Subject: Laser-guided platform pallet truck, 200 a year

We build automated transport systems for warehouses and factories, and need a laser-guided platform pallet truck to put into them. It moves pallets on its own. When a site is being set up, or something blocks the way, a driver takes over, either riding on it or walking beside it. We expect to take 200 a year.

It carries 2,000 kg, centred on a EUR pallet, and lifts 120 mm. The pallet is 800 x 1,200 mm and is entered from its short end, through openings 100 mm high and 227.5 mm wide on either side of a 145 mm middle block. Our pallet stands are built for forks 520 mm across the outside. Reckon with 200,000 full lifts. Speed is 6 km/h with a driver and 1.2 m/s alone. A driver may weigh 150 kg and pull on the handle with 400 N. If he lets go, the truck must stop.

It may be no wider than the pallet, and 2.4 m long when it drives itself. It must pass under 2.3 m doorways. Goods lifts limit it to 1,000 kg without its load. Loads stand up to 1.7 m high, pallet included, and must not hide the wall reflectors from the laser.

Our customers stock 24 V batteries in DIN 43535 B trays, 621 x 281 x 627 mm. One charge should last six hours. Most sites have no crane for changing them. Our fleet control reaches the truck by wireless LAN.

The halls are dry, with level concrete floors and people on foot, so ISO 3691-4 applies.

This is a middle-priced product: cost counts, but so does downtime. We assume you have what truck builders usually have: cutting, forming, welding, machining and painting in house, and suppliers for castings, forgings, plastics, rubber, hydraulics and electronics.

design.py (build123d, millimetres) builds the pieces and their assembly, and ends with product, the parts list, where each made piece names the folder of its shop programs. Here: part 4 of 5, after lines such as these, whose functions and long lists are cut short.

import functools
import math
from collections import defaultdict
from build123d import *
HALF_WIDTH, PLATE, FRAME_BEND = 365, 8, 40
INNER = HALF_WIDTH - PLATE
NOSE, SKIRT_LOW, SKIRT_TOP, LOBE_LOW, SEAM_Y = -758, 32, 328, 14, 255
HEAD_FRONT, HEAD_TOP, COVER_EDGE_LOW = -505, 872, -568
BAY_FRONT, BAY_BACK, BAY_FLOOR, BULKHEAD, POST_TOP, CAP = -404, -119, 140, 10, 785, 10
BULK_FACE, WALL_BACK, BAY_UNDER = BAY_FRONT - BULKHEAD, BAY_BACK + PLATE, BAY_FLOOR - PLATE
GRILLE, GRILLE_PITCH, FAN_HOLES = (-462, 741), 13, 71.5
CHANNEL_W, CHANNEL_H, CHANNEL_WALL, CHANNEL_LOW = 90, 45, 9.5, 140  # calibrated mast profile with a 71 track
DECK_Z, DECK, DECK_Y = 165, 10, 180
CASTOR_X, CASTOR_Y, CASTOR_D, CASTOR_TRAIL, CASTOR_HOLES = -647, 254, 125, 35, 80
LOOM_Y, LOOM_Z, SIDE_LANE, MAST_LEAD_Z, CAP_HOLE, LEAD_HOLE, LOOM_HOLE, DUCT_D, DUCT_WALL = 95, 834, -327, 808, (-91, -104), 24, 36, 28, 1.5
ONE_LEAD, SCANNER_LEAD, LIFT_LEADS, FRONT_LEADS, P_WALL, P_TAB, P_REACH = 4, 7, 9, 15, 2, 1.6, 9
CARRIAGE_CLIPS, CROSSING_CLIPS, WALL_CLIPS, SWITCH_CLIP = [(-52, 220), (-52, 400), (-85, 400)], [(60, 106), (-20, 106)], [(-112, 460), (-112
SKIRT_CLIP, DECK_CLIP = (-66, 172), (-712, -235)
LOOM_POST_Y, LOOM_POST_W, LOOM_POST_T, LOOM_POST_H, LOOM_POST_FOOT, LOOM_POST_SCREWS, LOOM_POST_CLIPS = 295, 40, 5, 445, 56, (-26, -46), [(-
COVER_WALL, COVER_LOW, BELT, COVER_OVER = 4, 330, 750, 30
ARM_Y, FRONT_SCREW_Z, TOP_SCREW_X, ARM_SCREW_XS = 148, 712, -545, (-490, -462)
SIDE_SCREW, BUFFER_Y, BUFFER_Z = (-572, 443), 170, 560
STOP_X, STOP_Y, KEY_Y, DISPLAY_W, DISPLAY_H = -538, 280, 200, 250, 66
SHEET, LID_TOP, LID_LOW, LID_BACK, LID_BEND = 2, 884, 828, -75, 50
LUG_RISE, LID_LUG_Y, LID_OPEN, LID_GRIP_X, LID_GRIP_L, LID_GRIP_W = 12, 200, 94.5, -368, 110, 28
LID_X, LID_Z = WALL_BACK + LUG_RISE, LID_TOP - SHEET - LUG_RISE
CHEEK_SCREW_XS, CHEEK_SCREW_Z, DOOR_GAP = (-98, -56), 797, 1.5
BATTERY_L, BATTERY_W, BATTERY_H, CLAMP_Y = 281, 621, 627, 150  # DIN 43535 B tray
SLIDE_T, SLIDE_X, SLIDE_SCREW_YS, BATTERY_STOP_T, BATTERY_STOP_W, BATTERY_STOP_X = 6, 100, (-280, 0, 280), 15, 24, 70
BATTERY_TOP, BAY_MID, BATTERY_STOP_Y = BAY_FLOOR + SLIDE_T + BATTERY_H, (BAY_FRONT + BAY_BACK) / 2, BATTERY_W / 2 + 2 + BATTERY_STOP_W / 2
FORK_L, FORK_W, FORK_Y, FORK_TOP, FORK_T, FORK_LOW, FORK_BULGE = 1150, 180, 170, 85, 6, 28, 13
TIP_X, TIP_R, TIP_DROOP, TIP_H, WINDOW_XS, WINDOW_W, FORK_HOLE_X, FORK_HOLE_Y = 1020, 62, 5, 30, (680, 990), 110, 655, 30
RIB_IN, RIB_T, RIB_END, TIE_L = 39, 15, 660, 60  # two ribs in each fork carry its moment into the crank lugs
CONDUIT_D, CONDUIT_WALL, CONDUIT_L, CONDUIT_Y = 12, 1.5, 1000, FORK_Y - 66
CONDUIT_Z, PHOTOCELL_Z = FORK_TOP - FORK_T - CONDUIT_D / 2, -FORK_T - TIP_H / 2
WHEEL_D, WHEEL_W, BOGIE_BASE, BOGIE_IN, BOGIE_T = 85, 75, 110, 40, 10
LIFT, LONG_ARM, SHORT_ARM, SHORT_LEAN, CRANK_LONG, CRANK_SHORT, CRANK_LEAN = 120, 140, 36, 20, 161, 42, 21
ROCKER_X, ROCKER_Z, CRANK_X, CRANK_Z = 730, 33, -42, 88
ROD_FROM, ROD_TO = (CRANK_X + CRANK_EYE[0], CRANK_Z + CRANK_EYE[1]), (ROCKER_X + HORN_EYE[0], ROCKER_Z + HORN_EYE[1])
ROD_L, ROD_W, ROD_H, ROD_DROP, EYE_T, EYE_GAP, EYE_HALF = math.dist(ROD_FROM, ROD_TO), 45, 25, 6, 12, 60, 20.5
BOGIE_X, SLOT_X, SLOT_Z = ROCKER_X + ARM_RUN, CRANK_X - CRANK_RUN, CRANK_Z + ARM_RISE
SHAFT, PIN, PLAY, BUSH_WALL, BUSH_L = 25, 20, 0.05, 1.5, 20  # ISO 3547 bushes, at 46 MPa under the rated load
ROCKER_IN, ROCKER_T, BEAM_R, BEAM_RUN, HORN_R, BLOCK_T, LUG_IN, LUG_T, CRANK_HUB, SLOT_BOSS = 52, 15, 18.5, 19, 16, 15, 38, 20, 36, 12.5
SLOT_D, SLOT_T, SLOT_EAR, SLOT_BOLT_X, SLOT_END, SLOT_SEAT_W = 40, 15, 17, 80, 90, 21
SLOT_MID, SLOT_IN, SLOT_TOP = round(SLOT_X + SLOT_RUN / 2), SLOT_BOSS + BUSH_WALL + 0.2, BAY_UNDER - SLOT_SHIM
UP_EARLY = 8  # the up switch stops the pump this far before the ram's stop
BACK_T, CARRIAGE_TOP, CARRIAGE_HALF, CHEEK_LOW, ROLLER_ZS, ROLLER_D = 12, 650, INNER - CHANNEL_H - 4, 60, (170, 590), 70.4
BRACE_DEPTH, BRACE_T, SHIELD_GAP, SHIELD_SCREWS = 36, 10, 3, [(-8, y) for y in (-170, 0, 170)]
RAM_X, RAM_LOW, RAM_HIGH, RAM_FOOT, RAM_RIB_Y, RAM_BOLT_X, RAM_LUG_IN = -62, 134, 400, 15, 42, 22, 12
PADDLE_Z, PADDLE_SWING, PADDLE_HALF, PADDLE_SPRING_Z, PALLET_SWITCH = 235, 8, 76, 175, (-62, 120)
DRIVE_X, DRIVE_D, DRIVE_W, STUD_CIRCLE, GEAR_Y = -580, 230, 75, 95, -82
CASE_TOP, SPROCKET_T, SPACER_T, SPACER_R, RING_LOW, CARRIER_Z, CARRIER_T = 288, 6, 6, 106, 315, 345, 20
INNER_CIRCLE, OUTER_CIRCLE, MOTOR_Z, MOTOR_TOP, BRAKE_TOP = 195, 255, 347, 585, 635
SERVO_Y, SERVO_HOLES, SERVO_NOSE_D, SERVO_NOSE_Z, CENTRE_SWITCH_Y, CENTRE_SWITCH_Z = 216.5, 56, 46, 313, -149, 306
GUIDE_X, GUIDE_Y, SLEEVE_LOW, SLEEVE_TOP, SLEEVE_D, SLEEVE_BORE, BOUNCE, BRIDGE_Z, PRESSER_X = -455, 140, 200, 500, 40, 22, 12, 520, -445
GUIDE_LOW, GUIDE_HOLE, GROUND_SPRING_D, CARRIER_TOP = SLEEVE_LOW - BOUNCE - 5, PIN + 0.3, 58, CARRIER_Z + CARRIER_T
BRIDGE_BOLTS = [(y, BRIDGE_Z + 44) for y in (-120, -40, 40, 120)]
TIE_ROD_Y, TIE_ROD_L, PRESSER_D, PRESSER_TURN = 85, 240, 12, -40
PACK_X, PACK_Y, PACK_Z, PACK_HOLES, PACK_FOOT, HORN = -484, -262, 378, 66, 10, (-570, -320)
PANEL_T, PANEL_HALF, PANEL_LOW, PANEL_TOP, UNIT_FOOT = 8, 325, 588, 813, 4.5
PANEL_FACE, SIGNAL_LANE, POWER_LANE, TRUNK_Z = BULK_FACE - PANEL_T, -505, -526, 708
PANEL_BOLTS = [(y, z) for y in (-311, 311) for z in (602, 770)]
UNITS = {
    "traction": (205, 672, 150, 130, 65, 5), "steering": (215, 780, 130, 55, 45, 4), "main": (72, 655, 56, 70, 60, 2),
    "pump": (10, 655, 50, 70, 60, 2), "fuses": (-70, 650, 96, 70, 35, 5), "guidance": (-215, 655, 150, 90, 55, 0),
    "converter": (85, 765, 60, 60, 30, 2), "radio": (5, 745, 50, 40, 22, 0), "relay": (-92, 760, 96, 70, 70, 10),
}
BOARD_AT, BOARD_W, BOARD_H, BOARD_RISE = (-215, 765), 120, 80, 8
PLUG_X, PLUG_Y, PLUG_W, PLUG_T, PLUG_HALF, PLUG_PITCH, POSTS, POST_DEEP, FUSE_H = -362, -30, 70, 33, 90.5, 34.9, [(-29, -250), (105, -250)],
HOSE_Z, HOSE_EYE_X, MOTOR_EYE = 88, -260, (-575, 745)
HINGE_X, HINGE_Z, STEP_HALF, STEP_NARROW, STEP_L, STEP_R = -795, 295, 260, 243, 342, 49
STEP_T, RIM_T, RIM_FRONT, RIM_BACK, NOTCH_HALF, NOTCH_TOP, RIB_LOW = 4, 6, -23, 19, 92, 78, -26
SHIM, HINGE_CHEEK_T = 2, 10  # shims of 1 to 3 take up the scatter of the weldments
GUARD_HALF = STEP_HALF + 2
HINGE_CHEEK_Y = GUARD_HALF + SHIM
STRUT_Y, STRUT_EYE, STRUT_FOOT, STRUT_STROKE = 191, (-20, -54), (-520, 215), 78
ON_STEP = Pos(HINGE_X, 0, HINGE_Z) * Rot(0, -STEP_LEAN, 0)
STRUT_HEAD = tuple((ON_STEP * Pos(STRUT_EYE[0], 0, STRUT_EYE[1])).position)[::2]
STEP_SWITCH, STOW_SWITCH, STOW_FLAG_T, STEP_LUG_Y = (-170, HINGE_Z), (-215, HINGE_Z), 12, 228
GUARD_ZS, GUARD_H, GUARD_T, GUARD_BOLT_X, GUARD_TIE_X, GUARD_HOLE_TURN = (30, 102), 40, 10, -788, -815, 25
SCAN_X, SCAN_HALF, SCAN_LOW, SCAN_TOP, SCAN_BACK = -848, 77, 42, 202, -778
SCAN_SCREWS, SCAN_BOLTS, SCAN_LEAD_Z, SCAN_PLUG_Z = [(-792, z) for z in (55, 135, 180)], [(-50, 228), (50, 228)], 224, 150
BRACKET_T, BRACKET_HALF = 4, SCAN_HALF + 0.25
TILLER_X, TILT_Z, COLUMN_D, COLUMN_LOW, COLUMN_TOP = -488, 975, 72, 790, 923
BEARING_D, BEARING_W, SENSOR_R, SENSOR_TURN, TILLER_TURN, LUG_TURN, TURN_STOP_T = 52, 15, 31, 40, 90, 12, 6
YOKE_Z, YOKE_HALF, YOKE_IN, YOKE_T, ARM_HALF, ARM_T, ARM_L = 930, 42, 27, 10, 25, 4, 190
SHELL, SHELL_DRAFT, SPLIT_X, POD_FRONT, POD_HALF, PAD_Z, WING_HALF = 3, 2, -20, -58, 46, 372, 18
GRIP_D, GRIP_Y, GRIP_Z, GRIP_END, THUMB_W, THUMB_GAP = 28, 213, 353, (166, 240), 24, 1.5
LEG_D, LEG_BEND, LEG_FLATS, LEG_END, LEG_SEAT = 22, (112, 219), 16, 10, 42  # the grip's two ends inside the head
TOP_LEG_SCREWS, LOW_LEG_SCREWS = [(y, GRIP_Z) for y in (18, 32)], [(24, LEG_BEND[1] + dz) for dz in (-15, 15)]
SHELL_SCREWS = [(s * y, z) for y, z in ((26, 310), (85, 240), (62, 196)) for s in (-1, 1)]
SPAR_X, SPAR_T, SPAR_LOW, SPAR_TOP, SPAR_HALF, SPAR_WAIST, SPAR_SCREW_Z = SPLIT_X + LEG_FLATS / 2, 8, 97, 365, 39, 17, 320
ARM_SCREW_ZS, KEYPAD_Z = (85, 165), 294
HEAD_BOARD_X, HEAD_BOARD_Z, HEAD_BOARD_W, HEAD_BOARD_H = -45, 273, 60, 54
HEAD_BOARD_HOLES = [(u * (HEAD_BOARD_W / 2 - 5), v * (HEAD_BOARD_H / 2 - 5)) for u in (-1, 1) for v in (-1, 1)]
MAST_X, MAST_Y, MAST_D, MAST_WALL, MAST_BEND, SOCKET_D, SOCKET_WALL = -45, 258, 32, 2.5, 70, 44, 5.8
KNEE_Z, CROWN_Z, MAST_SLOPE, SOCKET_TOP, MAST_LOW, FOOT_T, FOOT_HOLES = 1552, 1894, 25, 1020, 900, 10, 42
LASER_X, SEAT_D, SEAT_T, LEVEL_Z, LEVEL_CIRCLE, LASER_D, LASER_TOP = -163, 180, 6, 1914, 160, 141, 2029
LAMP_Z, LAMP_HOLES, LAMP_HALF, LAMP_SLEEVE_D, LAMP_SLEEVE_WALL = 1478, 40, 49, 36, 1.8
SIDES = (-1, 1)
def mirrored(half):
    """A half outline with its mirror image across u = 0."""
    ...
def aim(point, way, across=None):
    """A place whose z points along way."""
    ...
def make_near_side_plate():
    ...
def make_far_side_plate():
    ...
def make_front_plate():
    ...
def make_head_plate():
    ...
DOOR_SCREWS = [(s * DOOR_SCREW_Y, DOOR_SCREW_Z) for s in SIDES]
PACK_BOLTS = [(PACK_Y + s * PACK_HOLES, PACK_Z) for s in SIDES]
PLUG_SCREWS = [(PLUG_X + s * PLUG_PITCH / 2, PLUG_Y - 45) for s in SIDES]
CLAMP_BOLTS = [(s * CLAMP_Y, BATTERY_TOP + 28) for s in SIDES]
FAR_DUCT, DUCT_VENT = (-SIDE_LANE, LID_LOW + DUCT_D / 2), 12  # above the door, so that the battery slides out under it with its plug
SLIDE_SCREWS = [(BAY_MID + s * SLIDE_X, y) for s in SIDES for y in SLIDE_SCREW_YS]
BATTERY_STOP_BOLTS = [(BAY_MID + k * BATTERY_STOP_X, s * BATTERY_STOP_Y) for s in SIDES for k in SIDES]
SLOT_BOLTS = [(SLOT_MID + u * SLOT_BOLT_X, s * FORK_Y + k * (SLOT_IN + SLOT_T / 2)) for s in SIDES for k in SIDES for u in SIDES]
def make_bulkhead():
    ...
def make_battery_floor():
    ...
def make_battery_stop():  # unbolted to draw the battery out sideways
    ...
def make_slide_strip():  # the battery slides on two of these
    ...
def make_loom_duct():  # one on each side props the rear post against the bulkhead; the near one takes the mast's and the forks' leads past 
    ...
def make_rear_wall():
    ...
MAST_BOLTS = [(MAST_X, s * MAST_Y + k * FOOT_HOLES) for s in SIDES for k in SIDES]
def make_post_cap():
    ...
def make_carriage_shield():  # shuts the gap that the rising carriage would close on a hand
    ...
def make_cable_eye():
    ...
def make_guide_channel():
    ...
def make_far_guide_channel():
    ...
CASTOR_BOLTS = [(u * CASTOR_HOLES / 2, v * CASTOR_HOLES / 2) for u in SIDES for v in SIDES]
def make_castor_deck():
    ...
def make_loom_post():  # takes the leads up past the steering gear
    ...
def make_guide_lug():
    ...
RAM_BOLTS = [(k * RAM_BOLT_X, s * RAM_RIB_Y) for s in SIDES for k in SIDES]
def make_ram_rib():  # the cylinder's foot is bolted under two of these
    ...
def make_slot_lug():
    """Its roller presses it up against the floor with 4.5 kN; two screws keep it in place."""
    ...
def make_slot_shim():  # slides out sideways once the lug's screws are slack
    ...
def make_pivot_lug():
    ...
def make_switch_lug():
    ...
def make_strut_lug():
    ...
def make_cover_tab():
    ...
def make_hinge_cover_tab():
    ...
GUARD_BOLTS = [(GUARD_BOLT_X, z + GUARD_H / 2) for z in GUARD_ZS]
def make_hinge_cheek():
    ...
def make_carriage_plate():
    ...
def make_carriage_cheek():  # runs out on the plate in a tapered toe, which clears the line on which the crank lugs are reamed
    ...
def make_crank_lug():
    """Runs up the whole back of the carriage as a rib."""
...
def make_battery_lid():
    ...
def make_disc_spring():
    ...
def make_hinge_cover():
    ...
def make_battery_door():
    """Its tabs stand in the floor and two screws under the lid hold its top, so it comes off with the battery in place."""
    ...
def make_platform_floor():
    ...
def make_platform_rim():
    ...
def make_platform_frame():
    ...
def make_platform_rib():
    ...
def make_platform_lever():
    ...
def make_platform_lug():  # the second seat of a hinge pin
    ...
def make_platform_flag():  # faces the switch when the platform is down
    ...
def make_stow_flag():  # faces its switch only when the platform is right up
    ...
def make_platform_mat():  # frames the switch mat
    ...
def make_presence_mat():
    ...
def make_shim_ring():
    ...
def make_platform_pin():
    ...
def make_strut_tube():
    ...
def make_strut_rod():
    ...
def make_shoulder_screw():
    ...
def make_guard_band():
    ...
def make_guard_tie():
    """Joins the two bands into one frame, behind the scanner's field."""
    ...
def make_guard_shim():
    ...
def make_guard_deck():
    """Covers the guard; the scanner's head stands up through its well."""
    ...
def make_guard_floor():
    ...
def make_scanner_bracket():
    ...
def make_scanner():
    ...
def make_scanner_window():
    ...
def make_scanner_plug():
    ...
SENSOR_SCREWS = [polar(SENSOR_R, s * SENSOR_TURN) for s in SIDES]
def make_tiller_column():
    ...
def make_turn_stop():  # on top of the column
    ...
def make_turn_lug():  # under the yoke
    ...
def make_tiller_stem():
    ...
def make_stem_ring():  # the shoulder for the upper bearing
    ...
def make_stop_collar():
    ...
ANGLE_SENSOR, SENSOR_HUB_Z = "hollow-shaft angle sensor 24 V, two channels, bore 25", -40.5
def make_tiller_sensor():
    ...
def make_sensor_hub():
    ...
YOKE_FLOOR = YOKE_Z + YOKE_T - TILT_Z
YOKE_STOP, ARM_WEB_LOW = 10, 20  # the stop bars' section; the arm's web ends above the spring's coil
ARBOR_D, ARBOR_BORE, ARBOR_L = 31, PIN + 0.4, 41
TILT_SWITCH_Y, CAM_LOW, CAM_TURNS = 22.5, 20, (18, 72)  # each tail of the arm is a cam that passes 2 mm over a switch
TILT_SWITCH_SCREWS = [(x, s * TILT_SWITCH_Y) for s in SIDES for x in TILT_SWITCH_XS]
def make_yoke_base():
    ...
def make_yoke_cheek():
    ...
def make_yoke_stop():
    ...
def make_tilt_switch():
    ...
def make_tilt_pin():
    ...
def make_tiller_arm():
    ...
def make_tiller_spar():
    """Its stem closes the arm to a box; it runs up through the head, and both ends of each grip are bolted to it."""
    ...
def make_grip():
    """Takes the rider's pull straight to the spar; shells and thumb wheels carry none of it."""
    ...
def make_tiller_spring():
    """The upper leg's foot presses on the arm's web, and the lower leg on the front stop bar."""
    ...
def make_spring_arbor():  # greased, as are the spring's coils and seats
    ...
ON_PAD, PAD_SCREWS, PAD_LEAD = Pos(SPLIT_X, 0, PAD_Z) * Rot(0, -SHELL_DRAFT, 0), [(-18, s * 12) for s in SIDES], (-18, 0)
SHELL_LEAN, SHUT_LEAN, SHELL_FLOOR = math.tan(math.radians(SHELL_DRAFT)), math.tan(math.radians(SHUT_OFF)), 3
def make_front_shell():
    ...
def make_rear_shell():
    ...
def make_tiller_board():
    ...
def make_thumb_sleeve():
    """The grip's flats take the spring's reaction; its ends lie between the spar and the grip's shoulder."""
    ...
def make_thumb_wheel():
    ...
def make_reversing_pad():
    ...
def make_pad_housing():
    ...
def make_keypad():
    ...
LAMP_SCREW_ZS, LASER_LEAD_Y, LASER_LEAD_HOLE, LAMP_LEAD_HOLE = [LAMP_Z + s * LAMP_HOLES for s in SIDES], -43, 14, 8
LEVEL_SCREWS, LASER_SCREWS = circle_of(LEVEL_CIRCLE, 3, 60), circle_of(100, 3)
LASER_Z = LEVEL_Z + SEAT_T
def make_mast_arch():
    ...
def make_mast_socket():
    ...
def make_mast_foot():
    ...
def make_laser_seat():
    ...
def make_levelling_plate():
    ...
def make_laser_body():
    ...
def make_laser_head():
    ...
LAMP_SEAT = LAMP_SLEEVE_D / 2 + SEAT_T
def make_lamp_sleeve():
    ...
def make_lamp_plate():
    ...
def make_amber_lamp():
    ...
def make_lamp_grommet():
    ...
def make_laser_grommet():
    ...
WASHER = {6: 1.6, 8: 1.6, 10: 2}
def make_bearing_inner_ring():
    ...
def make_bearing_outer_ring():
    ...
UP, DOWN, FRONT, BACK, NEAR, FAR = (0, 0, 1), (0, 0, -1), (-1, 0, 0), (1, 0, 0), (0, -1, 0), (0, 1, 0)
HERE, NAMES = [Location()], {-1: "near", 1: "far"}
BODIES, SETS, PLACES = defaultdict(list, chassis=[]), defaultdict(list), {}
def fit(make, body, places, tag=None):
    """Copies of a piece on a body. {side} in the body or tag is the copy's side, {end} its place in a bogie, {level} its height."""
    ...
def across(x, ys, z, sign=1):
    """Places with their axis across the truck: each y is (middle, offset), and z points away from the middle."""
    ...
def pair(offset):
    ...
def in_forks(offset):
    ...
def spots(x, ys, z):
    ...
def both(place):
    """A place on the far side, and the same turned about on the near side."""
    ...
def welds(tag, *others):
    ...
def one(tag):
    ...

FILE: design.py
if __name__ == "__main__":
    drive, tiller, step, laser = Pos(DRIVE_X, 0, 0), Pos(TILLER_X, 0, TILT_Z), ON_STEP, Pos(LASER_X, 0, 0)
    servo, column = drive * Pos(0, SERVO_Y, 0), Pos(TILLER_X, 0, COLUMN_LOW)
    forks, castors = [(0, s * FORK_Y) for s in SIDES], spots(CASTOR_X, pair(CASTOR_Y), 0)
    guides = lambda z: spots(GUIDE_X, pair(GUIDE_Y), z)
    rod_tilt = math.degrees(math.atan2(ROD_TO[1] - ROD_FROM[1], ROD_TO[0] - ROD_FROM[0]))
    rods = [Pos(ROD_FROM[0], s * FORK_Y, ROD_FROM[1]) * Rot(0, -rod_tilt, 0) for s in SIDES]
    tips = [Pos(TIP_X + 0.55, s * FORK_Y, FORK_TOP) * Rot(0, TIP_DROOP, 0) for s in SIDES]
    shafts = lambda x, z, ys=(-FORK_Y, FORK_Y): [aim((x, y, z), FAR, UP) for y in ys]
    wheels = [aim((BOGIE_X + k * BOGIE_BASE / 2, s * FORK_Y, WHEEL_D / 2), FAR, UP) for s in SIDES for k in SIDES]
    stubs = lambda out: [p for z in ROLLER_ZS for p in across(-CHANNEL_W / 2, pair(CARRIAGE_HALF + out), z)]
    photocells = [tip * aim((TIP_NOSE, 0, PHOTOCELL_Z), FRONT, FAR) for tip in tips]
    thumbs, key_place = across(TILLER_X + SPLIT_X, pair(POD_HALF + THUMB_GAP), TILT_Z + GRIP_Z), Pos(STOP_X, KEY_Y, HEAD_TOP)
    head_board = tiller * aim((HEAD_BOARD_X, 0, HEAD_BOARD_Z), BACK, FAR)
    bay = [Pos(BAY_MID, 0, 0) * Rot(0, 0, turn) for turn in (180, 0)]
    upright = lambda frame, centres, z, way=UP: [frame * aim((*c, z), way) for c in centres]
    facing = lambda x, centres, way=FRONT: [aim((x, *c), way, NEAR) for c in centres]
    on_panel = lambda key: facing(PANEL_FACE, [UNITS[key][:2]])
    strut_lean = math.degrees(math.atan2(STRUT_HEAD[0] - STRUT_FOOT[0], STRUT_HEAD[1] - STRUT_FOOT[1]))
    strut, lever_y = Pos(STRUT_FOOT[0], STRUT_Y, STRUT_FOOT[1]) * Rot(0, strut_lean, 0), STRUT_Y + 9
    lid_lug_y = LID_LUG_Y + 8 + WASHER[8]
    down_switch, up_switch = lift_switches = [(WALL_BACK + 31, LUG_T + 2 - CARRIAGE_HALF, z) for z in (CARRIAGE_TOP - 2, CARRIAGE_TOP - BRACE_T + LIFT - UP_EARLY)]  # the near cheek slides past both
    slot_lugs = [Pos(SLOT_MID, middle + offset, 0) * Rot(0, 0, 180 * (offset < 0)) for middle, offset in in_forks(SLOT_IN + SLOT_T / 2)]
    tie_rods = lambda z: spots(GUIDE_X, pair(TIE_ROD_Y), z)
    presser, loom_posts = Pos(PRESSER_X, 0, CARRIER_TOP) * Rot(0, 0, PRESSER_TURN), both(Pos(CASTOR_X, LOOM_POST_Y, DECK_Z + DECK))
    carriage_clips, crossing_clips = [aim((-BACK_T, *c), FRONT, NEAR) for c in CARRIAGE_CLIPS], [aim((-BACK_T, *c), FRONT, DOWN) for c in CROSSING_CLIPS]
    *wall_clips, switch_clip = [aim((WALL_BACK, *c), BACK, FAR) for c in (*WALL_CLIPS, SWITCH_CLIP)]
    scanner_clips = [aim((NOSE + PLATE, *SKIRT_CLIP), BACK, UP), aim((*DECK_CLIP, DECK_Z + DECK), UP, FRONT)]
    near_clips, far_clips = ([post * aim((x, -LOOM_POST_T, z), NEAR, BACK) for x, z in LOOM_POST_CLIPS] for post in loom_posts)
    on_tab = lambda clips: [clip * Pos(0, 0, P_TAB) for clip in clips]
    on_grips = lambda centres: [tiller * p for p in facing(SPAR_X - LEG_FLATS, mirrored(centres))]
    seat_z, cover_screws = CROWN_Z - SEAT_T / 2, [p for s in SIDES for p in (on_front(s * ARM_Y, FRONT_SCREW_Z), on_side(s))]
    eyes = [Pos(HOSE_EYE_X, 0, HOSE_Z) * Rot(0, 0, -90), Pos(MOTOR_EYE[0], ARM_Y - ARM_REACH - COVER_ARM_T - 6, MOTOR_EYE[1])]
    deck_screws = [*[p for x in ARM_SCREW_XS for p in spots(x, pair(ARM_Y), HEAD_TOP)], *spots(TOP_SCREW_X, pair(ARM_Y), HEAD_TOP)]
    on_washer = lambda places, d: [p * Pos(0, 0, WASHER[d]) for p in places]
    guard_turn = math.degrees(math.atan2(*[b - a for a, b in zip(*CHAIN_GUARD)][::-1]))
    assembly = Compound(children=[
        *fit(make_near_side_plate, "chassis", HERE),  # Near side plate
        *fit(make_far_side_plate, "chassis", HERE),  # Far side plate
        *fit(make_front_plate, "chassis", [Pos(NOSE, 0, 0)]),  # Front plate
        *fit(make_head_plate, "chassis", [Pos(0, 0, HEAD_TOP)]),  # Head plate
        *fit(make_bulkhead, "chassis", [Pos(BULK_FACE, 0, 0)]),  # Bulkhead
        *fit(make_battery_floor, "chassis", [Pos(0, 0, BAY_FLOOR)]),  # Battery floor
        *fit(make_loom_duct, "chassis", facing(BAY_FRONT, [(SIDE_LANE, MAST_LEAD_Z), FAR_DUCT], BACK)),  # Loom duct
        *fit(make_rear_wall, "chassis", [Pos(BAY_BACK, 0, 0)]),  # Rear wall
        *fit(make_post_cap, "chassis", [Pos(0, 0, POST_TOP)]),  # Post cap
        *fit(make_guide_channel, "chassis", [Pos(-CHANNEL_W / 2, -INNER, 0)], "channels"),  # Guide channel
        *fit(make_far_guide_channel, "chassis", [Pos(-CHANNEL_W / 2, INNER, 0) * Rot(0, 0, 180)], "channels"),  # Far guide channel
        *fit(make_castor_deck, "chassis", [Pos(0, 0, DECK_Z + DECK / 2) * Rot(turn, 0, 0) for turn in (180, 0)]),  # Castor deck
        *fit(make_guide_lug, "chassis", guides(GUIDE_LOW)),  # Guide lug
        *fit(make_ram_rib, "chassis", spots(RAM_X, pair(RAM_RIB_Y), RAM_LOW)),  # Ram rib
        *fit(make_slot_lug, "chassis", [lug * Pos(0, 0, SLOT_Z) for lug in slot_lugs]),  # Slot lug
        *fit(make_slot_shim, "chassis", [lug * Pos(0, 0, SLOT_TOP) for lug in slot_lugs]),  # Slot shim
        *fit("ISO4762 M8x30", "chassis", upright(Location(), SLOT_BOLTS, SLOT_TOP - SLOT_EAR, DOWN), "slot bolts"),  # Cap screw M8x30
        *fit(make_pivot_lug, "chassis", spots(LID_X, pair(LID_LUG_Y), LID_Z), "wall lugs"),  # Pivot lug
        *fit(make_switch_lug, "chassis", [Pos(at) * Pos(0, 40, 0) for at in lift_switches]),  # Switch lug
        *fit(make_strut_lug, "chassis", [Pos(STRUT_FOOT[0], lever_y, STRUT_FOOT[1])]),  # Strut lug
        *fit(make_cover_tab, "chassis", spots(SIDE_SCREW[0], pair(INNER - 3), SIDE_SCREW[1])),  # Cover tab
        *fit(make_hinge_cover_tab, "chassis", spots(0, pair(INNER - 2), 0)),  # Hinge cover tab
        *fit(make_hinge_cheek, "chassis", spots(0, pair(HINGE_CHEEK_Y + HINGE_CHEEK_T / 2), 0)),  # Hinge cheek
        *fit(make_tiller_column, "chassis", [column]),  # Tiller column
        *fit(make_turn_stop, "chassis", [Pos(TILLER_X, 0, COLUMN_TOP)]),  # Turn stop
        *fit(make_cable_eye, "chassis", eyes[:1], "hose eye"),  # Cable eye

        *fit(make_carriage_plate, "lift", HERE),  # Carriage plate
        *fit(make_carriage_cheek, "lift", spots(0, pair(CARRIAGE_HALF - LUG_T / 2), 0)),  # Carriage cheek
        *fit(make_crank_lug, "lift", spots(CRANK_X, in_forks(LUG_Y), CRANK_Z)),  # Crank lug
        *fit(make_ram_lug, "lift", spots(RAM_X, pair(RAM_LUG_Y), RAM_HIGH + LUG_T)),  # Ram lug
        *fit(make_ram_cap, "lift", [Pos(RAM_X, 0, RAM_HIGH)]),  # Ram cap
        *fit(make_fork, "lift", spots(0, forks, 0)),  # Fork
        *fit(make_carriage_brace, "lift", [Pos(0, 0, CARRIAGE_TOP)]),  # Carriage brace
        *fit(make_fork_rib, "lift", spots(0, in_forks(RIB_IN + RIB_T / 2), 0)),  # Fork rib
        *fit(make_fork_tie, "lift", spots(0, in_forks(RIB_IN + RIB_T + TIE_T / 2), 0)),  # Fork tie
        *fit(make_fork_tip, "lift", tips),  # Fork tip
        *fit(make_tip_band, "lift", tips),  # Tip band
        *fit(make_fork_conduit, "lift", facing(0, [(s * CONDUIT_Y, CONDUIT_Z) for s in SIDES], BACK)),  # Fork conduit
        *fit(make_fork_photocell, "lift", photocells),  # Fork photocell
        *fit("ISO4035 M12x1", "lift", [p * Pos(0, 0, FORK_T + 0.97) for p in photocells], "photocell nuts"),  # Thin nut M12x1
        *fit(make_pivot_block, "lift", spots(ROCKER_X, in_forks(BLOCK_Y), ROCKER_Z)),  # Pivot block
        *fit(make_pivot_lug, "lift", spots(LUG_RISE, pair(PADDLE_HALF - 7.5), PADDLE_Z), "paddle lugs"),  # Pivot lug
        *fit(make_stub_axle, "lift", stubs(0)),  # Stub axle
        *fit(make_carriage_roller, "{level} roller {side}", stubs(STUB_COLLAR + 0.05)),  # Carriage roller
        *fit(make_thrust_roller, "{level} thrust roller {side}", [p * aim((-THRUST_W / 2, 0, 0), BACK) for p in stubs(THRUST_OUT)]),  # Thrust roller
        *fit(make_pallet_paddle, "paddle", [Pos(LUG_RISE, 0, PADDLE_Z) * Rot(0, -PADDLE_SWING, 0)]),  # Pallet paddle
        *fit(make_paddle_pin, "lift", shafts(LUG_RISE, PADDLE_Z, [0])),  # Paddle pin
        *fit(make_small_circlip, "lift", across(LUG_RISE, pair(PADDLE_HALF + 0.25), PADDLE_Z)),  # Small circlip
        *fit(make_paddle_spring, "lift", facing(0, [(0, PADDLE_SPRING_Z)], BACK)),  # Paddle spring
        *fit("ISO4762 M5x10", "lift", facing(0, [(0, PADDLE_SPRING_Z)], BACK), "spring pilot"),  # Cap screw M5x10
        *fit(make_proximity_switch, "lift", facing(LUG_RISE + 13, [PALLET_SWITCH]), "pallet switch"),  # Proximity switch
        *fit("ISO4035 M12x1", "lift", facing(-BACK_T, [PALLET_SWITCH]), "pallet switch nut"),  # Thin nut M12x1
        *fit(make_lift_barrel, "chassis", [Pos(RAM_X, 0, RAM_LOW)]),  # Lift barrel
        *fit(make_lift_ram, "lift", [Pos(RAM_X, 0, RAM_LOW)]),  # Lift ram
        *fit("ISO4762 M10x35", "chassis", upright(Pos(RAM_X, 0, 0), RAM_BOLTS, RAM_LOW - RAM_FOOT, DOWN), "barrel bolts"),  # Cap screw M10x35
        *fit("ISO7089 M10", "lift", [Pos(RAM_X, 0, RAM_HIGH + LUG_T)], "ram washer"),  # Washer M10
        *fit("ISO4762 M10x35", "lift", on_washer([Pos(RAM_X, 0, RAM_HIGH + LUG_T)], 10), "ram screw"),  # Cap screw M10x35

        *fit(make_bell_crank, "crank {side}", [p * Rot(90, 0, 0) for p in spots(CRANK_X, forks, CRANK_Z)]),  # Bell crank
        *fit(make_shaft_bush, "crank {side}", across(CRANK_X, in_forks(CRANK_HUB), CRANK_Z), "crank bushes"),  # Shaft bush
        *fit(make_long_pin_bush, "crank {side}", across(ROD_FROM[0], in_forks(EYE_HALF), ROD_FROM[1]), "crank eye bushes"),  # Long pin bush
        *fit(make_crank_shaft, "lift", shafts(CRANK_X, CRANK_Z), "crank shafts"),  # Crank shaft
        *fit(make_shaft_circlip, "lift", across(CRANK_X, in_forks(CRANK_CLIP + 0.05), CRANK_Z), "crank clips"),  # Shaft circlip
        *fit(make_slot_pin, "crank {side}", shafts(SLOT_X, SLOT_Z)),  # Slot pin
        *fit(make_slot_roller, "slot rollers {side}", across(SLOT_X, in_forks(SLOT_IN), SLOT_Z)),  # Slot roller
        *fit(make_roller_bush, "slot rollers {side}", across(SLOT_X, in_forks(SLOT_IN), SLOT_Z, -1), "slot bushes"),  # Roller bush
        *fit(make_pin_circlip, "crank {side}", across(SLOT_X, in_forks(SLOT_CLIP + 0.05), SLOT_Z), "slot clips"),  # Pin circlip
        *fit(make_rod_bar, "rod {side}", [rod * Pos(0, 0, -ROD_DROP) for rod in rods]),  # Rod bar
        *fit(make_rod_eye, "rod {side}", [rod * Pos(x, k * ROD_EYE_Y, 0) * Rot(0, 0, turn) for rod in rods for x, turn in ((0, 0), (ROD_L, 180)) for k in SIDES]),  # Rod eye
        *fit(make_rod_pin, "rod {side}", [rod * aim((x, 0, 0), FAR, UP) for rod in rods for x in (0, ROD_L)]),  # Rod pin
        *fit(make_short_spring_pin, "rod {side}", [rod * aim((x, ROD_EYE_Y, -14 * way[2]), way) for rod in rods for x, way in ((0, DOWN), (ROD_L, UP))], "rod locks"),  # Short spring pin
        *fit(make_rocker, "rocker {side}", spots(ROCKER_X, forks, ROCKER_Z)),  # Rocker
        *fit(make_shaft_bush, "rocker {side}", across(ROCKER_X, in_forks(ROCKER_HALF), ROCKER_Z), "rocker bushes"),  # Shaft bush
        *fit(make_long_pin_bush, "rocker {side}", across(ROD_TO[0], in_forks(EYE_HALF), ROD_TO[1]), "horn bushes"),  # Long pin bush
        *fit(make_rocker_shaft, "lift", shafts(ROCKER_X, ROCKER_Z)),  # Rocker shaft
        *fit(make_long_spring_pin, "lift", [aim((ROCKER_X, s * FORK_Y + BLOCK_Y, FORK_BULGE + 45), DOWN) for s in SIDES], "rocker locks"),  # Long spring pin
        *fit(make_bogie_shaft, "rocker {side}", shafts(BOGIE_X, WHEEL_D / 2)),  # Bogie shaft
        *fit(make_short_spring_pin, "rocker {side}", [aim((BOGIE_X, s * FORK_Y + ROCKER_ARM_Y, WHEEL_D / 2 + 14), DOWN) for s in SIDES], "bogie locks"),  # Short spring pin
        *fit(make_bogie_plate, "bogie {side}", across(BOGIE_X, in_forks(BOGIE_IN + BOGIE_T), WHEEL_D / 2)),  # Bogie plate
        *fit(make_pin_bush, "bogie {side}", across(BOGIE_X, in_forks(BOGIE_IN + BOGIE_T), WHEEL_D / 2), "bogie bushes"),  # Pin bush
        *fit(make_wheel_axle, "bogie {side}", wheels),  # Wheel axle
        *fit(make_load_wheel_core, "bogie {side}", wheels),  # Load wheel core
        *fit(make_load_wheel, "{end} wheel {side}", wheels),  # Load wheel
        *fit(make_short_spring_pin, "bogie {side}", [w * aim((14, 0, k * (BOGIE_IN + BOGIE_T / 2)), FRONT) for w in wheels for k in SIDES], "axle locks"),  # Short spring pin

        *fit(make_castor_plate, "chassis", castors),  # Castor plate
        *fit(make_castor_fork, "castor {side}", castors),  # Castor fork
        *fit(make_castor_wheel, "castor wheel {side}", [c * aim((-CASTOR_TRAIL, 0, CASTOR_D / 2), FAR) for c in castors]),  # Castor wheel
        *fit("ISO4762 M10x35", "chassis", [p for c in castors for p in upright(c, CASTOR_BOLTS, DECK_Z + DECK)], "castor bolts"),  # Cap screw M10x35
        *fit("ISO7040 M10", "chassis", [p for c in castors for p in upright(c, CASTOR_BOLTS, DECK_Z - 10, DOWN)], "castor nuts"),  # Lock nut M10
        *fit(make_drive_carrier, "suspension", [drive * Pos(0, 0, CARRIER_Z)]),  # Drive carrier
        *fit(make_guide_sleeve, "suspension", guides(SLEEVE_LOW)),  # Guide sleeve
        *fit(make_long_pin_bush, "suspension", guides(SLEEVE_TOP) + [p * Rot(180, 0, 0) for p in guides(SLEEVE_LOW)], "guide bushes"),  # Long pin bush
        *fit(make_chain_guard, "suspension", [drive * Pos(*CHAIN_GUARD[0]) * Rot(0, 0, guard_turn)]),  # Chain guard
        *fit(make_guide_rod, "chassis", guides(GUIDE_MID)),  # Guide rod
        *fit(make_pin_circlip, "chassis", [p * Rot(180, 0, 0) for p in guides(GUIDE_MID - GUIDE_CLIP - 0.05)], "lower guide clips"),  # Pin circlip
        *fit(make_pin_circlip, "chassis", guides(GUIDE_MID + GUIDE_CLIP + 0.05), "upper guide clips"),  # Pin circlip
        *fit(make_ground_spring, "suspension", guides(CARRIER_TOP)),  # Ground spring
        *fit(make_spring_bridge, "chassis", HERE),  # Spring bridge
        *fit("ISO7089 M10", "chassis", facing(BULK_FACE - PLATE, BRIDGE_BOLTS), "bridge washers"),  # Washer M10
        *fit("ISO4762 M10x20", "chassis", on_washer(facing(BULK_FACE - PLATE, BRIDGE_BOLTS), 10), "bridge bolts"),  # Cap screw M10x20
        *fit(f"ROD M10x{TIE_ROD_L}", "suspension", tie_rods(CARRIER_Z + TIE_ROD_L), "tie rods"),  # Threaded rod M10x240
        *fit("ISO4035 M10", "suspension", tie_rods(CARRIER_TOP), "tie rod locks"),  # Thin nut M10
        *fit("ISO4035 M10", "suspension", tie_rods(BRIDGE_Z + PLATE + BOUNCE), "draw nuts"),  # Thin nut M10
        *fit("ISO4032 M10", "suspension", tie_rods(BRIDGE_Z + PLATE + BOUNCE + 5), "jam nuts"),  # Nut M10
        *fit(make_pressure_barrel, "suspension", [presser]),  # Pressure barrel
        *fit(make_pressure_plunger, "chassis", [presser]),  # Pressure plunger
        *fit("ISO4762 M6x20", "chassis", [Pos(PRESSER_X, 0, BRIDGE_Z + PLATE)], "plunger screw"),  # Cap screw M6x20
        *fit(make_slewing_outer_ring, "suspension", [drive]),  # Slewing outer ring
        *fit(make_slewing_inner_ring, "steering", [drive]),  # Slewing inner ring
        *fit("ISO4762 M8x35", "suspension", upright(drive, RING_BOLTS, CARRIER_TOP), "ring bolts"),  # Cap screw M8x35
        *fit(make_steering_sprocket, "steering", [drive * Pos(0, 0, SPROCKET_LOW)]),  # Steering sprocket
        *fit(make_sprocket_spacer, "steering", [drive * Pos(0, 0, z) for z in (CASE_TOP, SPROCKET_TOP)]),  # Sprocket spacer

        *fit("ISO4762 M8x65", "steering", upright(drive, CASE_BOLTS, MOTOR_Z - 10), "case bolts"),  # Cap screw M8x65
        *fit(make_steering_servo, "suspension", [servo]),  # Steering servo
        *fit(make_servo_shaft, "servo", [servo]),  # Servo shaft
        *fit(make_servo_sprocket, "servo", [servo * Pos(0, 0, SPROCKET_TOP) * Rot(180, 0, 0)]),  # Servo sprocket
        *fit("ISO4026 M6x8", "servo", [servo * aim((-18, 0, SPROCKET_TOP - 20), FRONT)], "sprocket screw"),  # Set screw M6x8
        *fit("ISO7089 M8", "suspension", upright(servo, SERVO_BOLTS, CARRIER_Z, DOWN), "servo washers"),  # Washer M8
        *fit("ISO4762 M8x35", "suspension", upright(servo, SERVO_BOLTS, CARRIER_Z - 1.6, DOWN), "servo bolts"),  # Cap screw M8x35
        *fit(make_steering_chain, "suspension", [drive * Pos(0, 0, SPROCKET_LOW)]),  # Steering chain
        *fit(make_proximity_switch, "suspension", [drive * Pos(0, CENTRE_SWITCH_Y, CENTRE_SWITCH_Z)], "centre switch"),  # Proximity switch
        *fit("ISO4035 M12x1", "suspension", [drive * Pos(0, CENTRE_SWITCH_Y, CARRIER_TOP)], "centre switch nut"),  # Thin nut M12x1
        *fit(make_gear_case, "steering", [drive]),  # Gear case
        *fit(make_input_pinion, "rotor", [drive]),  # Input pinion
        *fit(make_layshaft, "layshaft", [drive * Pos(0, GEAR_Y, 0)]),  # Layshaft
        *fit(make_wheel_hub, "traction", [drive * ON_AXLE]),  # Wheel hub
        *fit(make_drive_wheel, "traction", [drive * ON_AXLE]),  # Drive wheel
        *fit("ISO4017 M12x30", "traction", upright(drive * ON_AXLE, WHEEL_BOLTS, -12), "wheel bolts"),  # Bolt M12x30
        *fit(make_traction_stator, "steering", [drive]),  # Traction stator
        *fit(make_traction_rotor, "rotor", [drive]),  # Traction rotor
        *fit("ISO4762 M8x25", "steering", upright(drive, MOTOR_BOLTS, MOTOR_Z + 12), "motor bolts"),  # Cap screw M8x25
        *fit(make_brake, "steering", [drive]),  # Brake
        *fit(make_brake_disc, "rotor", [drive]),  # Brake disc
        *fit("ISO4762 M6x60", "steering", upright(drive, BRAKE_BOLTS, BRAKE_TOP), "brake bolts"),  # Cap screw M6x60
        *fit(make_traction_encoder, "steering", [drive]),  # Traction encoder
        *fit(make_encoder_hub, "rotor", [drive]),  # Encoder hub
        *fit("ISO4026 M6x8", "rotor", [drive * aim((-PIN / 2 - 8, 0, HUB_SCREW_Z), FRONT)], "encoder hub screw"),  # Set screw M6x8
        *fit("ISO4762 M4x12", "steering", upright(drive, ENCODER_BOLTS, BRAKE_TOP + 4), "encoder screws"),  # Cap screw M4x12
        *fit(make_power_pack, "chassis", [Pos(PACK_X, PACK_Y, PACK_Z)]),  # Power pack
        *fit("ISO4762 M10x20", "chassis", facing(BULK_FACE - PACK_FOOT, PACK_BOLTS), "pack bolts"),  # Cap screw M10x20

        *fit(make_electrical_panel, "chassis", [Pos(BULK_FACE, 0, 0)]),  # Electrical panel
        *fit("ISO4762 M8x16", "chassis", facing(PANEL_FACE, PANEL_BOLTS), "panel bolts"),  # Cap screw M8x16
        *fit(make_traction_controller, "chassis", on_panel("traction"), "units"),  # Traction controller
        *fit(make_steering_controller, "chassis", on_panel("steering"), "units"),  # Steering controller
        *fit(make_main_contactor, "chassis", on_panel("main"), "units"),  # Main contactor
        *fit(make_pump_contactor, "chassis", on_panel("pump"), "units"),  # Pump contactor
        *fit(make_fuse_block, "chassis", on_panel("fuses"), "units"),  # Fuse block
        *fit(make_guidance_controller, "chassis", on_panel("guidance"), "units"),  # Guidance controller
        *fit(make_converter, "chassis", on_panel("converter"), "units"),  # Converter
        *fit(make_radio, "chassis", on_panel("radio"), "units"),  # Radio
        *fit(make_safety_relay, "chassis", on_panel("relay"), "units"),  # Safety relay
        *fit("ISO4762 M5x12", "chassis", facing(PANEL_FACE - UNIT_FOOT, UNIT_SCREWS), "unit screws"),  # Cap screw M5x12
        *fit(make_board_spacer, "chassis", facing(PANEL_FACE, BOARD_SCREWS)),  # Board spacer
        *fit(make_signal_board, "chassis", facing(PANEL_FACE - BOARD_RISE, [BOARD_AT])),  # Signal board
        *fit("ISO4762 M3x6", "chassis", facing(PANEL_FACE - BOARD_RISE - 1.6, BOARD_SCREWS), "board screws"),  # Cap screw M3x6
        *fit(make_horn, "chassis", [Pos(*HORN, DECK_Z + DECK)]),  # Horn
        *fit(make_fan, "chassis", [Pos(GRILLE[0], -INNER, GRILLE[1])]),  # Fan
        *fit("ISO4762 M4x30", "chassis", [aim((GRILLE[0] + u, 25 - INNER, GRILLE[1] + v), FAR) for u, v in FAN_SCREWS], "fan screws"),  # Cap screw M4x30
        *fit(make_proximity_switch, "chassis", [*[aim(at, FAR) for at in lift_switches], *facing(NOSE - 0.5, [STEP_SWITCH, STOW_SWITCH], BACK)], "switches"),  # Proximity switch
        *fit("ISO4035 M12x1", "chassis", [*[Pos(0, 43, 0) * aim(at, FAR) for at in lift_switches], *facing(NOSE + PLATE, [STEP_SWITCH, STOW_SWITCH], BACK)], "switch nuts"),  # Thin nut M12x1
        *fit(make_lead_grommet, "chassis", [*facing(BULK_FACE, [(SIDE_LANE, MAST_LEAD_Z)]), *facing(WALL_BACK, [(SIDE_LANE, MAST_LEAD_Z)], BACK), Pos(*CAP_HOLE, POST_TOP)], "grommets"),  # Lead grommet
        *fit(make_lead_grommet, "chassis", facing(NOSE - BRACKET_T, [(0, SCAN_LEAD_Z)]), "scanner grommet"),  # Lead grommet
        *fit(make_loom_grommet, "chassis", facing(BULK_FACE, [(LOOM_Y, LOOM_Z)]), "grommets"),  # Loom grommet
        *fit(make_loom_grommet, "chassis", [eyes[0] * Rot(90, 0, 0)], "grommets"),  # Loom grommet
        *fit(make_lift_loom_clip, "lift", carriage_clips, "carriage clips"),  # Lift loom clip
        *fit(make_lead_clip, "lift", crossing_clips, "carriage clips"),  # Lead clip
        *fit("ISO7380 M5x8", "lift", on_tab(carriage_clips + crossing_clips), "carriage clip screws"),  # Button screw M5x8
        *fit(make_lift_loom_clip, "chassis", wall_clips, "chassis clips"),  # Lift loom clip
        *fit(make_lead_clip, "chassis", [switch_clip], "chassis clips"),  # Lead clip
        *fit(make_scanner_lead_clip, "chassis", scanner_clips, "chassis clips"),  # Scanner lead clip
        *fit("ISO7380 M5x8", "chassis", on_tab([*wall_clips, switch_clip, *scanner_clips]), "chassis clip screws"),  # Button screw M5x8
        *fit(make_loom_post, "chassis", loom_posts),  # Loom post
        *fit("ISO7380 M6x12", "chassis", [post * Pos(0, y, LOOM_POST_T) for post in loom_posts for y in LOOM_POST_SCREWS], "post screws"),  # Button screw M6x12
        *fit(make_front_loom_clip, "chassis", near_clips, "post clips"),  # Front loom clip
        *fit(make_lead_clip, "chassis", far_clips, "post clips"),  # Lead clip
        *fit("ISO7380 M5x8", "chassis", on_tab(near_clips + far_clips), "post clip screws"),  # Button screw M5x8
        *fit(make_slide_strip, "chassis", [Pos(BAY_MID + s * SLIDE_X, 0, BAY_FLOOR + SLIDE_T) for s in SIDES]),  # Slide strip
        *fit("ISO10642 M5x12", "chassis", upright(Location(), SLIDE_SCREWS, BAY_FLOOR + SLIDE_T - 0.5), "slide screws"),  # Countersunk screw M5x12
        *fit(make_battery_stop, "chassis", spots(BAY_MID, pair(BATTERY_STOP_Y), BAY_FLOOR)),  # Battery stop
        *fit("ISO4762 M8x25", "chassis", upright(Location(), BATTERY_STOP_BOLTS, BAY_FLOOR + BATTERY_STOP_T), "stop bolts"),  # Cap screw M8x25
        *fit(make_battery, "chassis", [Pos(BAY_MID, 0, BAY_FLOOR + SLIDE_T)]),  # Battery
        *fit(make_battery_fuse, "chassis", [Pos(BAY_MID + POSTS[0][0], POSTS[0][1], BATTERY_TOP - POST_DEEP)]),  # Battery fuse
        *fit(make_battery_clamp, "chassis", spots(BAY_BACK, pair(CLAMP_Y), BATTERY_TOP)),  # Battery clamp
        *fit("ISO7089 M8", "chassis", facing(BAY_BACK - CLAMP_T, CLAMP_BOLTS), "clamp washers"),  # Washer M8
        *fit("ISO4762 M8x20", "chassis", on_washer(facing(BAY_BACK - CLAMP_T, CLAMP_BOLTS), 8), "clamp bolts"),  # Cap screw M8x20
        *fit(make_battery_plug, "chassis", [Pos(PLUG_X, PLUG_Y, BATTERY_TOP)]),  # Battery plug
        *fit("ISO4762 M6x40", "chassis", upright(Location(), PLUG_SCREWS, BATTERY_TOP + PLUG_T), "plug screws"),  # Cap screw M6x40

        *fit(make_battery_door, "chassis", bay),  # Battery door
        *fit(make_shoulder_screw, "chassis", facing(BAY_FRONT, DOOR_SCREWS, BACK) + facing(BAY_BACK, DOOR_SCREWS), "door screws"),  # Shoulder screw
        *fit(make_battery_lid, "lid", HERE),  # Battery lid
        *fit(make_pivot_lug, "lid", [p * Rot(0, 90, 0) for p in spots(LID_X, pair(lid_lug_y), LID_Z)], "lid lugs"),  # Pivot lug
        *fit("ISO7089 M8", "chassis", across(LID_X, pair(LID_LUG_Y + 4), LID_Z), "lid washers"),  # Washer M8
        *fit(make_disc_spring, "chassis", across(LID_X, pair(lid_lug_y + 4), LID_Z)),  # Disc spring
        *fit("ISO4017 M8x30", "chassis", across(LID_X, pair(lid_lug_y + 5), LID_Z), "lid bolts"),  # Bolt M8x30
        *fit("ISO7040 M8", "chassis", across(LID_X, pair(LID_LUG_Y - 4), LID_Z, -1), "lid nuts"),  # Lock nut M8
        *fit(make_carriage_shield, "chassis", HERE),  # Carriage shield
        *fit("ISO7380 M6x12", "chassis", upright(Location(), SHIELD_SCREWS, POST_TOP + SHEET), "shield screws"),  # Button screw M6x12
        *fit(make_hinge_cover, "chassis", HERE),  # Hinge cover
        *fit("ISO7380 M5x8", "chassis", [p for x in CHEEK_SCREW_XS for p in across(x, pair(INNER + 3), CHEEK_SCREW_Z)], "hinge cover screws"),  # Button screw M5x8
        *fit(make_cover_arm, "chassis", [Pos(0, s * ARM_Y - ARM_REACH, 0) for s in SIDES]),  # Cover arm
        *fit(make_cable_eye, "chassis", eyes[1:], "motor eye"),  # Cable eye
        *fit(make_loom_grommet, "chassis", [eyes[1] * Rot(90, 0, 0)], "motor grommet"),  # Loom grommet
        *fit("ISO7089 M6", "chassis", deck_screws[:4], "arm washers"),  # Washer M6
        *fit("ISO7380 M6x16", "chassis", on_washer(deck_screws[:4], 6), "arm screws"),  # Button screw M6x16
        *fit(make_cover_pad, "chassis", across(SIDE_SCREW[0], pair(INNER), SIDE_SCREW[1])),  # Cover pad
        *fit(make_front_cover, "chassis", HERE),  # Front cover
        *fit("ISO7089 M6", "chassis", cover_screws, "cover washers"),  # Washer M6
        *fit("ISO7380 M6x12", "chassis", on_washer(cover_screws, 6), "front screws"),  # Button screw M6x12
        *fit(make_platform_buffer, "chassis", [on_front(s * BUFFER_Y, BUFFER_Z) for s in SIDES]),  # Platform buffer
        *fit("ISO7040 M6", "chassis", [on_front(s * BUFFER_Y, BUFFER_Z, -COVER_WALL) * Rot(180, 0, 0) for s in SIDES], "buffer nuts"),  # Lock nut M6
        *fit(make_top_cover, "chassis", HERE),  # Top cover
        *fit(make_cover_spacer, "chassis", spots(TOP_SCREW_X, pair(ARM_Y), HEAD_TOP - PLATE)),  # Cover spacer
        *fit("ISO7089 M6", "chassis", deck_screws[4:], "top washers"),  # Washer M6
        *fit("ISO7380 M6x16", "chassis", on_washer(deck_screws[4:], 6), "top screws"),  # Button screw M6x16
        *fit(make_display, "chassis", [ON_DESK]),  # Display
        *fit("ISO7380 M4x10", "chassis", upright(ON_DESK, DISPLAY_SCREWS, -COVER_WALL, DOWN), "display screws"),  # Button screw M4x10
        *fit(make_stop_button, "chassis", spots(STOP_X, pair(STOP_Y), HEAD_TOP)),  # Stop button
        *fit(make_key_switch, "chassis", [key_place]),  # Key switch
        *fit(make_key_barrel, "key", [key_place]),  # Key barrel
        *fit(make_button_nut, "chassis", [Pos(STOP_X, y, HEAD_TOP - COVER_WALL) * Rot(180, 0, 0) for y in BUTTON_YS]),  # Button nut

        *fit(make_platform_floor, "platform", [step]),  # Platform floor
        *fit(make_platform_rim, "platform", [step]),  # Platform rim
        *fit(make_platform_frame, "platform", [step]),  # Platform frame
        *fit(make_platform_rib, "platform", [step * Pos(0, 0, RIB_LOW + RIM_T / 2) * Rot(turn, 0, 0) for turn in (180, 0)]),  # Platform rib
        *fit(make_platform_lever, "platform", [step * Pos(0, lever_y, 0)]),  # Platform lever
        *fit(make_platform_lug, "platform", [step * p for p in spots(0, pair(STEP_LUG_Y), 0)]),  # Platform lug
        *fit(make_platform_flag, "platform", [step * Pos(0, STEP_SWITCH[0], RIB_LOW)]),  # Platform flag
        *fit(make_platform_mat, "platform", [step * Pos(RIM_BACK + STEP_T, 0, 0)]),  # Platform mat
        *fit(make_presence_mat, "platform", [step * Pos(RIM_BACK + STEP_T, 0, 0)]),  # Presence mat
        *fit(make_stow_flag, "platform", [step * Pos(RIM_BACK + STEP_T, STOW_SWITCH[0], 0)]),  # Stow flag
        *fit(make_pin_bush, "chassis", across(HINGE_X, pair(HINGE_CHEEK_Y), HINGE_Z, -1), "cheek bushes"),  # Pin bush
        *fit(make_platform_pin, "platform", across(HINGE_X, pair(HINGE_CHEEK_Y + HINGE_CHEEK_T + 0.05), HINGE_Z)),  # Platform pin
        *fit(make_shim_ring, "platform", across(HINGE_X, pair(STEP_HALF + 0.25), HINGE_Z), "outer shims"),  # Shim ring
        *fit(make_shim_ring, "platform", across(HINGE_X, pair(STEP_LUG_Y - 4.05), HINGE_Z, -1), "inner shims"),  # Shim ring
        *fit(make_pin_circlip, "platform", across(HINGE_X, pair(STEP_LUG_Y - SHIM - 4.2), HINGE_Z, -1), "platform clips"),  # Pin circlip
        *fit(make_strut_tube, "strut", [strut]),  # Strut tube
        *fit(make_strut_rod, "strut rod", [strut]),  # Strut rod
        *fit(make_shoulder_screw, "chassis", [aim((STRUT_FOOT[0], lever_y - 4, STRUT_FOOT[1]), NEAR)], "foot screw"),  # Shoulder screw
        *fit(make_shoulder_screw, "platform", [aim((STRUT_HEAD[0], lever_y - 4, STRUT_HEAD[1]), NEAR)], "lever screw"),  # Shoulder screw
        *fit(make_guard_band, "chassis", [Pos(0, 0, z) for z in GUARD_ZS]),  # Guard band
        *fit(make_guard_floor, "chassis", [Pos(0, 0, GUARD_ZS[0])]),  # Guard floor
        *fit(make_guard_deck, "chassis", [Pos(0, 0, GUARD_ZS[1] + GUARD_H)]),  # Guard deck
        *fit(make_guard_tie, "chassis", spots(0, pair(GUARD_HALF - GUARD_T / 2), 0)),  # Guard tie
        *fit(make_guard_shim, "chassis", spots(0, pair(GUARD_HALF + SHIM / 2), 0)),  # Guard shim
        *fit("ISO7380 M10x25", "chassis", [p for x, z in GUARD_BOLTS for p in across(x, pair(HINGE_CHEEK_Y + HINGE_CHEEK_T), z)], "guard bolts"),  # Button screw M10x25
        *fit(make_scanner_bracket, "chassis", HERE),  # Scanner bracket
        *fit(make_scanner, "chassis", [Pos(SCAN_X, 0, 0)]),  # Scanner
        *fit(make_scanner_window, "chassis", [Pos(SCAN_X, 0, 0)]),  # Scanner window
        *fit(make_scanner_plug, "chassis", [Pos(SCAN_X, 0, 0)]),  # Scanner plug
        *fit("ISO7380 M6x12", "chassis", [p for x, z in SCAN_SCREWS for p in across(x, pair(BRACKET_HALF + BRACKET_T), z)], "scanner screws"),  # Button screw M6x12
        *fit("ISO4762 M8x12", "chassis", facing(NOSE - BRACKET_T, SCAN_BOLTS), "bracket bolts"),  # Cap screw M8x12

        *fit(make_bearing_outer_ring, "chassis", [column, column * Pos(0, 0, COLUMN_TOP - COLUMN_LOW - BEARING_W)]),  # Bearing outer ring
        *fit(make_bearing_inner_ring, "tiller turn", [column, column * Pos(0, 0, COLUMN_TOP - COLUMN_LOW - BEARING_W)]),  # Bearing inner ring
        *fit(make_tiller_stem, "tiller turn", [Pos(TILLER_X, 0, 0)]),  # Tiller stem
        *fit(make_stem_ring, "tiller turn", [Pos(TILLER_X, 0, COLUMN_TOP)]),  # Stem ring
        *fit(make_stop_collar, "tiller turn", [column * Rot(0, 0, 180)]),  # Stop collar
        *fit("ISO4026 M6x8", "tiller turn", [column * aim((-SHAFT / 2 - 8, 0, -9), FRONT)], "collar screw"),  # Set screw M6x8
        *fit(make_turn_lug, "tiller turn", [Pos(TILLER_X, 0, YOKE_Z - TURN_STOP_T) * Rot(0, 0, 180)]),  # Turn lug
        *fit(make_tiller_sensor, "chassis", [column]),  # Tiller sensor
        *fit(make_sensor_hub, "tiller turn", [column]),  # Sensor hub
        *fit("ISO4026 M6x8", "tiller turn", [column * aim((-SHAFT / 2 - 8, 0, SENSOR_HUB_Z), FRONT)], "sensor hub screw"),  # Set screw M6x8
        *fit("ISO4762 M4x40", "chassis", upright(column, SENSOR_SCREWS, -34, DOWN), "sensor screws"),  # Cap screw M4x40
        *fit(make_yoke_base, "tiller turn", [Pos(TILLER_X, 0, YOKE_Z)]),  # Yoke base
        *fit(make_yoke_cheek, "tiller turn", spots(TILLER_X, pair(YOKE_IN + YOKE_T / 2), TILT_Z)),  # Yoke cheek
        *fit(make_yoke_stop, "tiller turn", [tiller * Pos(s * (ARM_HALF + YOKE_STOP / 2), 0, s * (ARM_HALF + YOKE_STOP / 2)) for s in SIDES]),  # Yoke stop
        *fit(make_pin_bush, "tiller turn", across(TILLER_X, pair(YOKE_IN), TILT_Z, -1), "yoke bushes"),  # Pin bush
        *fit(make_tilt_switch, "tiller turn", [tiller * p for p in spots(0, pair(TILT_SWITCH_Y), YOKE_FLOOR)]),  # Tilt switch
        *fit("ISO4762 M3x16", "tiller turn", upright(Pos(TILLER_X, 0, 0), TILT_SWITCH_SCREWS, YOKE_Z + YOKE_T + 8), "tilt switch screws"),  # Cap screw M3x16
        *fit(make_tiller_arm, "tiller tilt", [tiller]),  # Tiller arm
        *fit(make_tiller_spar, "tiller tilt", [tiller * Pos(SPAR_X, 0, 0)]),  # Tiller spar
        *fit(make_grip, "tiller tilt", both(tiller * Pos(SPLIT_X, 0, 0))),  # Grip
        *fit("ISO4762 M6x25", "tiller tilt", on_grips(TOP_LEG_SCREWS), "grip screws"),  # Cap screw M6x25
        *fit("ISO4762 M8x25", "tiller tilt", on_grips(LOW_LEG_SCREWS), "grip screws"),  # Cap screw M8x25
        *fit(make_tiller_spring, "tiller turn", [tiller]),  # Tiller spring
        *fit(make_spring_arbor, "tiller turn", [tiller * aim((0, -ARBOR_L / 2, 0), FAR)]),  # Spring arbor
        *fit(make_tilt_pin, "tiller tilt", [tiller * aim((0, -YOKE_IN - YOKE_T - 0.05, 0), NEAR)]),  # Tilt pin
        *fit(make_pin_circlip, "tiller tilt", [tiller * aim((0, YOKE_IN + YOKE_T + 0.2, 0), FAR)], "tilt clip"),  # Pin circlip
        *fit(make_rear_shell, "tiller tilt", [tiller]),  # Rear shell
        *fit(make_front_shell, "tiller tilt", [tiller]),  # Front shell
        *fit("ISO7380 M6x16", "tiller tilt", [tiller * aim((ARM_HALF + 4, 0, z), BACK) for z in ARM_SCREW_ZS], "head screws"),  # Button screw M6x16
        *fit("ISO7040 M6", "tiller tilt", [tiller * aim((ARM_HALF - ARM_T, 0, z), FRONT) for z in ARM_SCREW_ZS], "head nuts"),  # Lock nut M6
        *fit("TAPPING 4.2x13", "tiller tilt", [tiller * p for p in facing(SPLIT_X + SHELL_FLOOR, SHELL_SCREWS, BACK)], "shell screws"),  # Tapping screw 4.2x13
        *fit("ISO7380 M6x12", "tiller tilt", [tiller * aim((SPAR_X + SPAR_T + 4, 0, SPAR_SCREW_Z), BACK)], "spar screw"),  # Button screw M6x12
        *fit(make_tiller_board, "tiller tilt", [head_board]),  # Tiller board
        *fit("TAPPING 2.9x9.5", "tiller tilt", upright(head_board, HEAD_BOARD_HOLES, 1.6), "head board screws"),  # Tapping screw 2.9x9.5
        *fit(make_thumb_sleeve, "tiller tilt", thumbs),  # Thumb sleeve
        *fit(make_thumb_wheel, "thumb {side}", thumbs),  # Thumb wheel
        *fit(make_reversing_pad, "reversing pad", [tiller * ON_PAD]),  # Reversing pad
        *fit(make_pad_housing, "tiller tilt", [tiller * ON_PAD]),  # Pad housing
        *fit("ISO4762 M4x12", "tiller tilt", upright(tiller * ON_PAD, PAD_SCREWS, -SHELL, DOWN), "pad screws"),  # Cap screw M4x12
        *fit(make_keypad, "tiller tilt", [tiller * Pos(POD_FRONT, 0, KEYPAD_Z)]),  # Keypad

        *fit(make_mast_arch, "chassis", [Pos(MAST_X, 0, 0)]),  # Mast arch
        *fit(make_mast_socket, "chassis", spots(MAST_X, pair(MAST_Y), 0)),  # Mast socket
        *fit(make_mast_foot, "chassis", spots(MAST_X, pair(MAST_Y), POST_TOP)),  # Mast foot
        *fit("ISO4762 M10x20", "chassis", upright(Location(), MAST_BOLTS, POST_TOP + FOOT_T), "mast bolts"),  # Cap screw M10x20
        *fit(make_laser_seat, "chassis", [laser * Pos(0, 0, seat_z)]),  # Laser seat
        *fit(make_levelling_plate, "chassis", [laser * Pos(0, 0, LEVEL_Z)]),  # Levelling plate
        *fit("ISO4762 M6x30", "chassis", upright(laser, LEVEL_SCREWS, seat_z, DOWN), "levelling screws"),  # Cap screw M6x30

        *fit("ISO4032 M6", "chassis", upright(laser, LEVEL_SCREWS, seat_z + SEAT_T), "seat nuts"),  # Nut M6
        *fit("ISO4032 M6", "chassis", upright(laser, LEVEL_SCREWS, LEVEL_Z, DOWN), "levelling nuts"),  # Nut M6
        *fit(make_laser_body, "chassis", [laser * Pos(0, 0, LASER_Z)]),  # Laser body
        *fit(make_laser_head, "laser", [laser * Pos(0, 0, LASER_TOP)]),  # Laser head
        *fit("ISO4762 M6x16", "chassis", upright(laser, LASER_SCREWS, LEVEL_Z, DOWN), "laser screws"),  # Cap screw M6x16
        *fit(make_lamp_sleeve, "chassis", both(Pos(MAST_X, MAST_Y, LAMP_Z - LAMP_HALF))),  # Lamp sleeve
        *fit(make_lamp_plate, "chassis", both(Pos(MAST_X, MAST_Y, LAMP_Z))),  # Lamp plate
        *fit(make_lamp_grommet, "chassis", across(MAST_X, pair(MAST_Y + LAMP_SEAT), LAMP_Z, -1)),  # Lamp grommet
        *fit(make_laser_grommet, "chassis", [Pos(MAST_X, LASER_LEAD_Y, CROWN_Z + MAST_D / 2 - MAST_WALL - 2.5)]),  # Laser grommet
        *fit(make_amber_lamp, "chassis", both(Pos(MAST_X, MAST_Y + LAMP_SEAT, LAMP_Z))),  # Amber lamp
        *fit("ISO7380 M4x8", "chassis", [p for z in LAMP_SCREW_ZS for p in across(MAST_X, pair(MAST_Y + LAMP_SEAT + 3), z)], "lamp screws"),  # Button screw M4x8
    ])

    near_far, out = list(NAMES.values()), {"near": NEAR, "far": FAR}
    walls = {side: one(f"{side.capitalize()} side plate") for side in near_far}
    joins = [
        # MAG fillet and butt welds; seams on the outside are ground flush, and the platform's are stitch welds
        *[[wall, one(other), "weld"] for wall in walls.values() for other in ("Front plate", "Head plate", "Bulkhead", "Battery floor", "Rear wall", "Post cap")],
        *[[walls[side], one(f"{other} {side}"), "weld"] for side in near_far for other in ("channels", "Cover tab")],
        *[[walls[side], name, "weld"] for side, name in zip(near_far, SETS["Castor deck"])], *[[walls[side], one(f"Hinge cheek {side}"), "weld"] for side in near_far],
        *welds("Battery floor", "Bulkhead", "Rear wall"), *welds("Head plate", "Bulkhead"), *welds("Post cap", "Rear wall"), *welds("Loom duct", "Bulkhead", "Rear wall"),
        *welds("Castor deck", "Bulkhead", "Front plate"), *welds("Guide lug", "Bulkhead"), *welds("Ram rib", "Rear wall"),
        *welds("wall lugs", "Rear wall"), *welds("Switch lug", "Rear wall"), [one("Strut lug"), SETS["Castor deck"][1], "weld"], *welds("Hinge cover tab", "Post cap"),
        *welds("Tiller column", "Head plate"), *welds("Turn stop", "Tiller column"), *welds("hose eye", "Battery floor"), *welds("motor eye", "Cover arm"),
        *[join for tag in ("Carriage cheek", "Crank lug", "Carriage brace", "Ram lug", "Ram cap", "Fork", "Fork rib", "paddle lugs") for join in welds(tag, "Carriage plate")],
        *welds("Crank lug", "Carriage brace"), *welds("Fork rib", "Fork"), *welds("Fork tie", "Fork rib", "Pivot block"), *welds("Chain guard", "Drive carrier"),
        *welds("Fork tip", "Fork"), *welds("Tip band", "Fork tip", "Fork"), *welds("Pivot block", "Fork"), *welds("Fork conduit", "Fork"), *welds("Rod eye", "Rod bar"),
        *welds("Ram lug", "Ram cap"), *welds("Tiller spar", "Tiller arm"), *[[tie, band, "weld"] for tie in SETS["Guard tie"] for band in SETS["Guard band"]],
        *welds("Turn lug", "Yoke base"), [one("Platform flag"), one("Platform rib"), "weld"], *welds("Guide sleeve", "Drive carrier"), *welds("lid lugs", "Battery lid"),
        *[join for tag in ("Platform rim", "Platform frame", "Platform rib", "Platform lug", "Stow flag") for join in welds(tag, "Platform floor")], [one("Platform lever"), SETS["Platform rib"][1], "weld"],
        *welds("Guard floor", "Guard band"), *welds("Guard deck", "Guard band"), *welds("Yoke base", "Tiller stem", "Stem ring"), *welds("Yoke cheek", "Yoke base"),
        *[[stop, cheek, "weld"] for stop in SETS["Yoke stop"] for cheek in SETS["Yoke cheek"]],
        *welds("Mast socket", "Mast foot", "Mast arch"), *welds("Laser seat", "Mast arch"), *welds("Lamp sleeve", "Mast arch"), *welds("Lamp plate", "Lamp sleeve"),
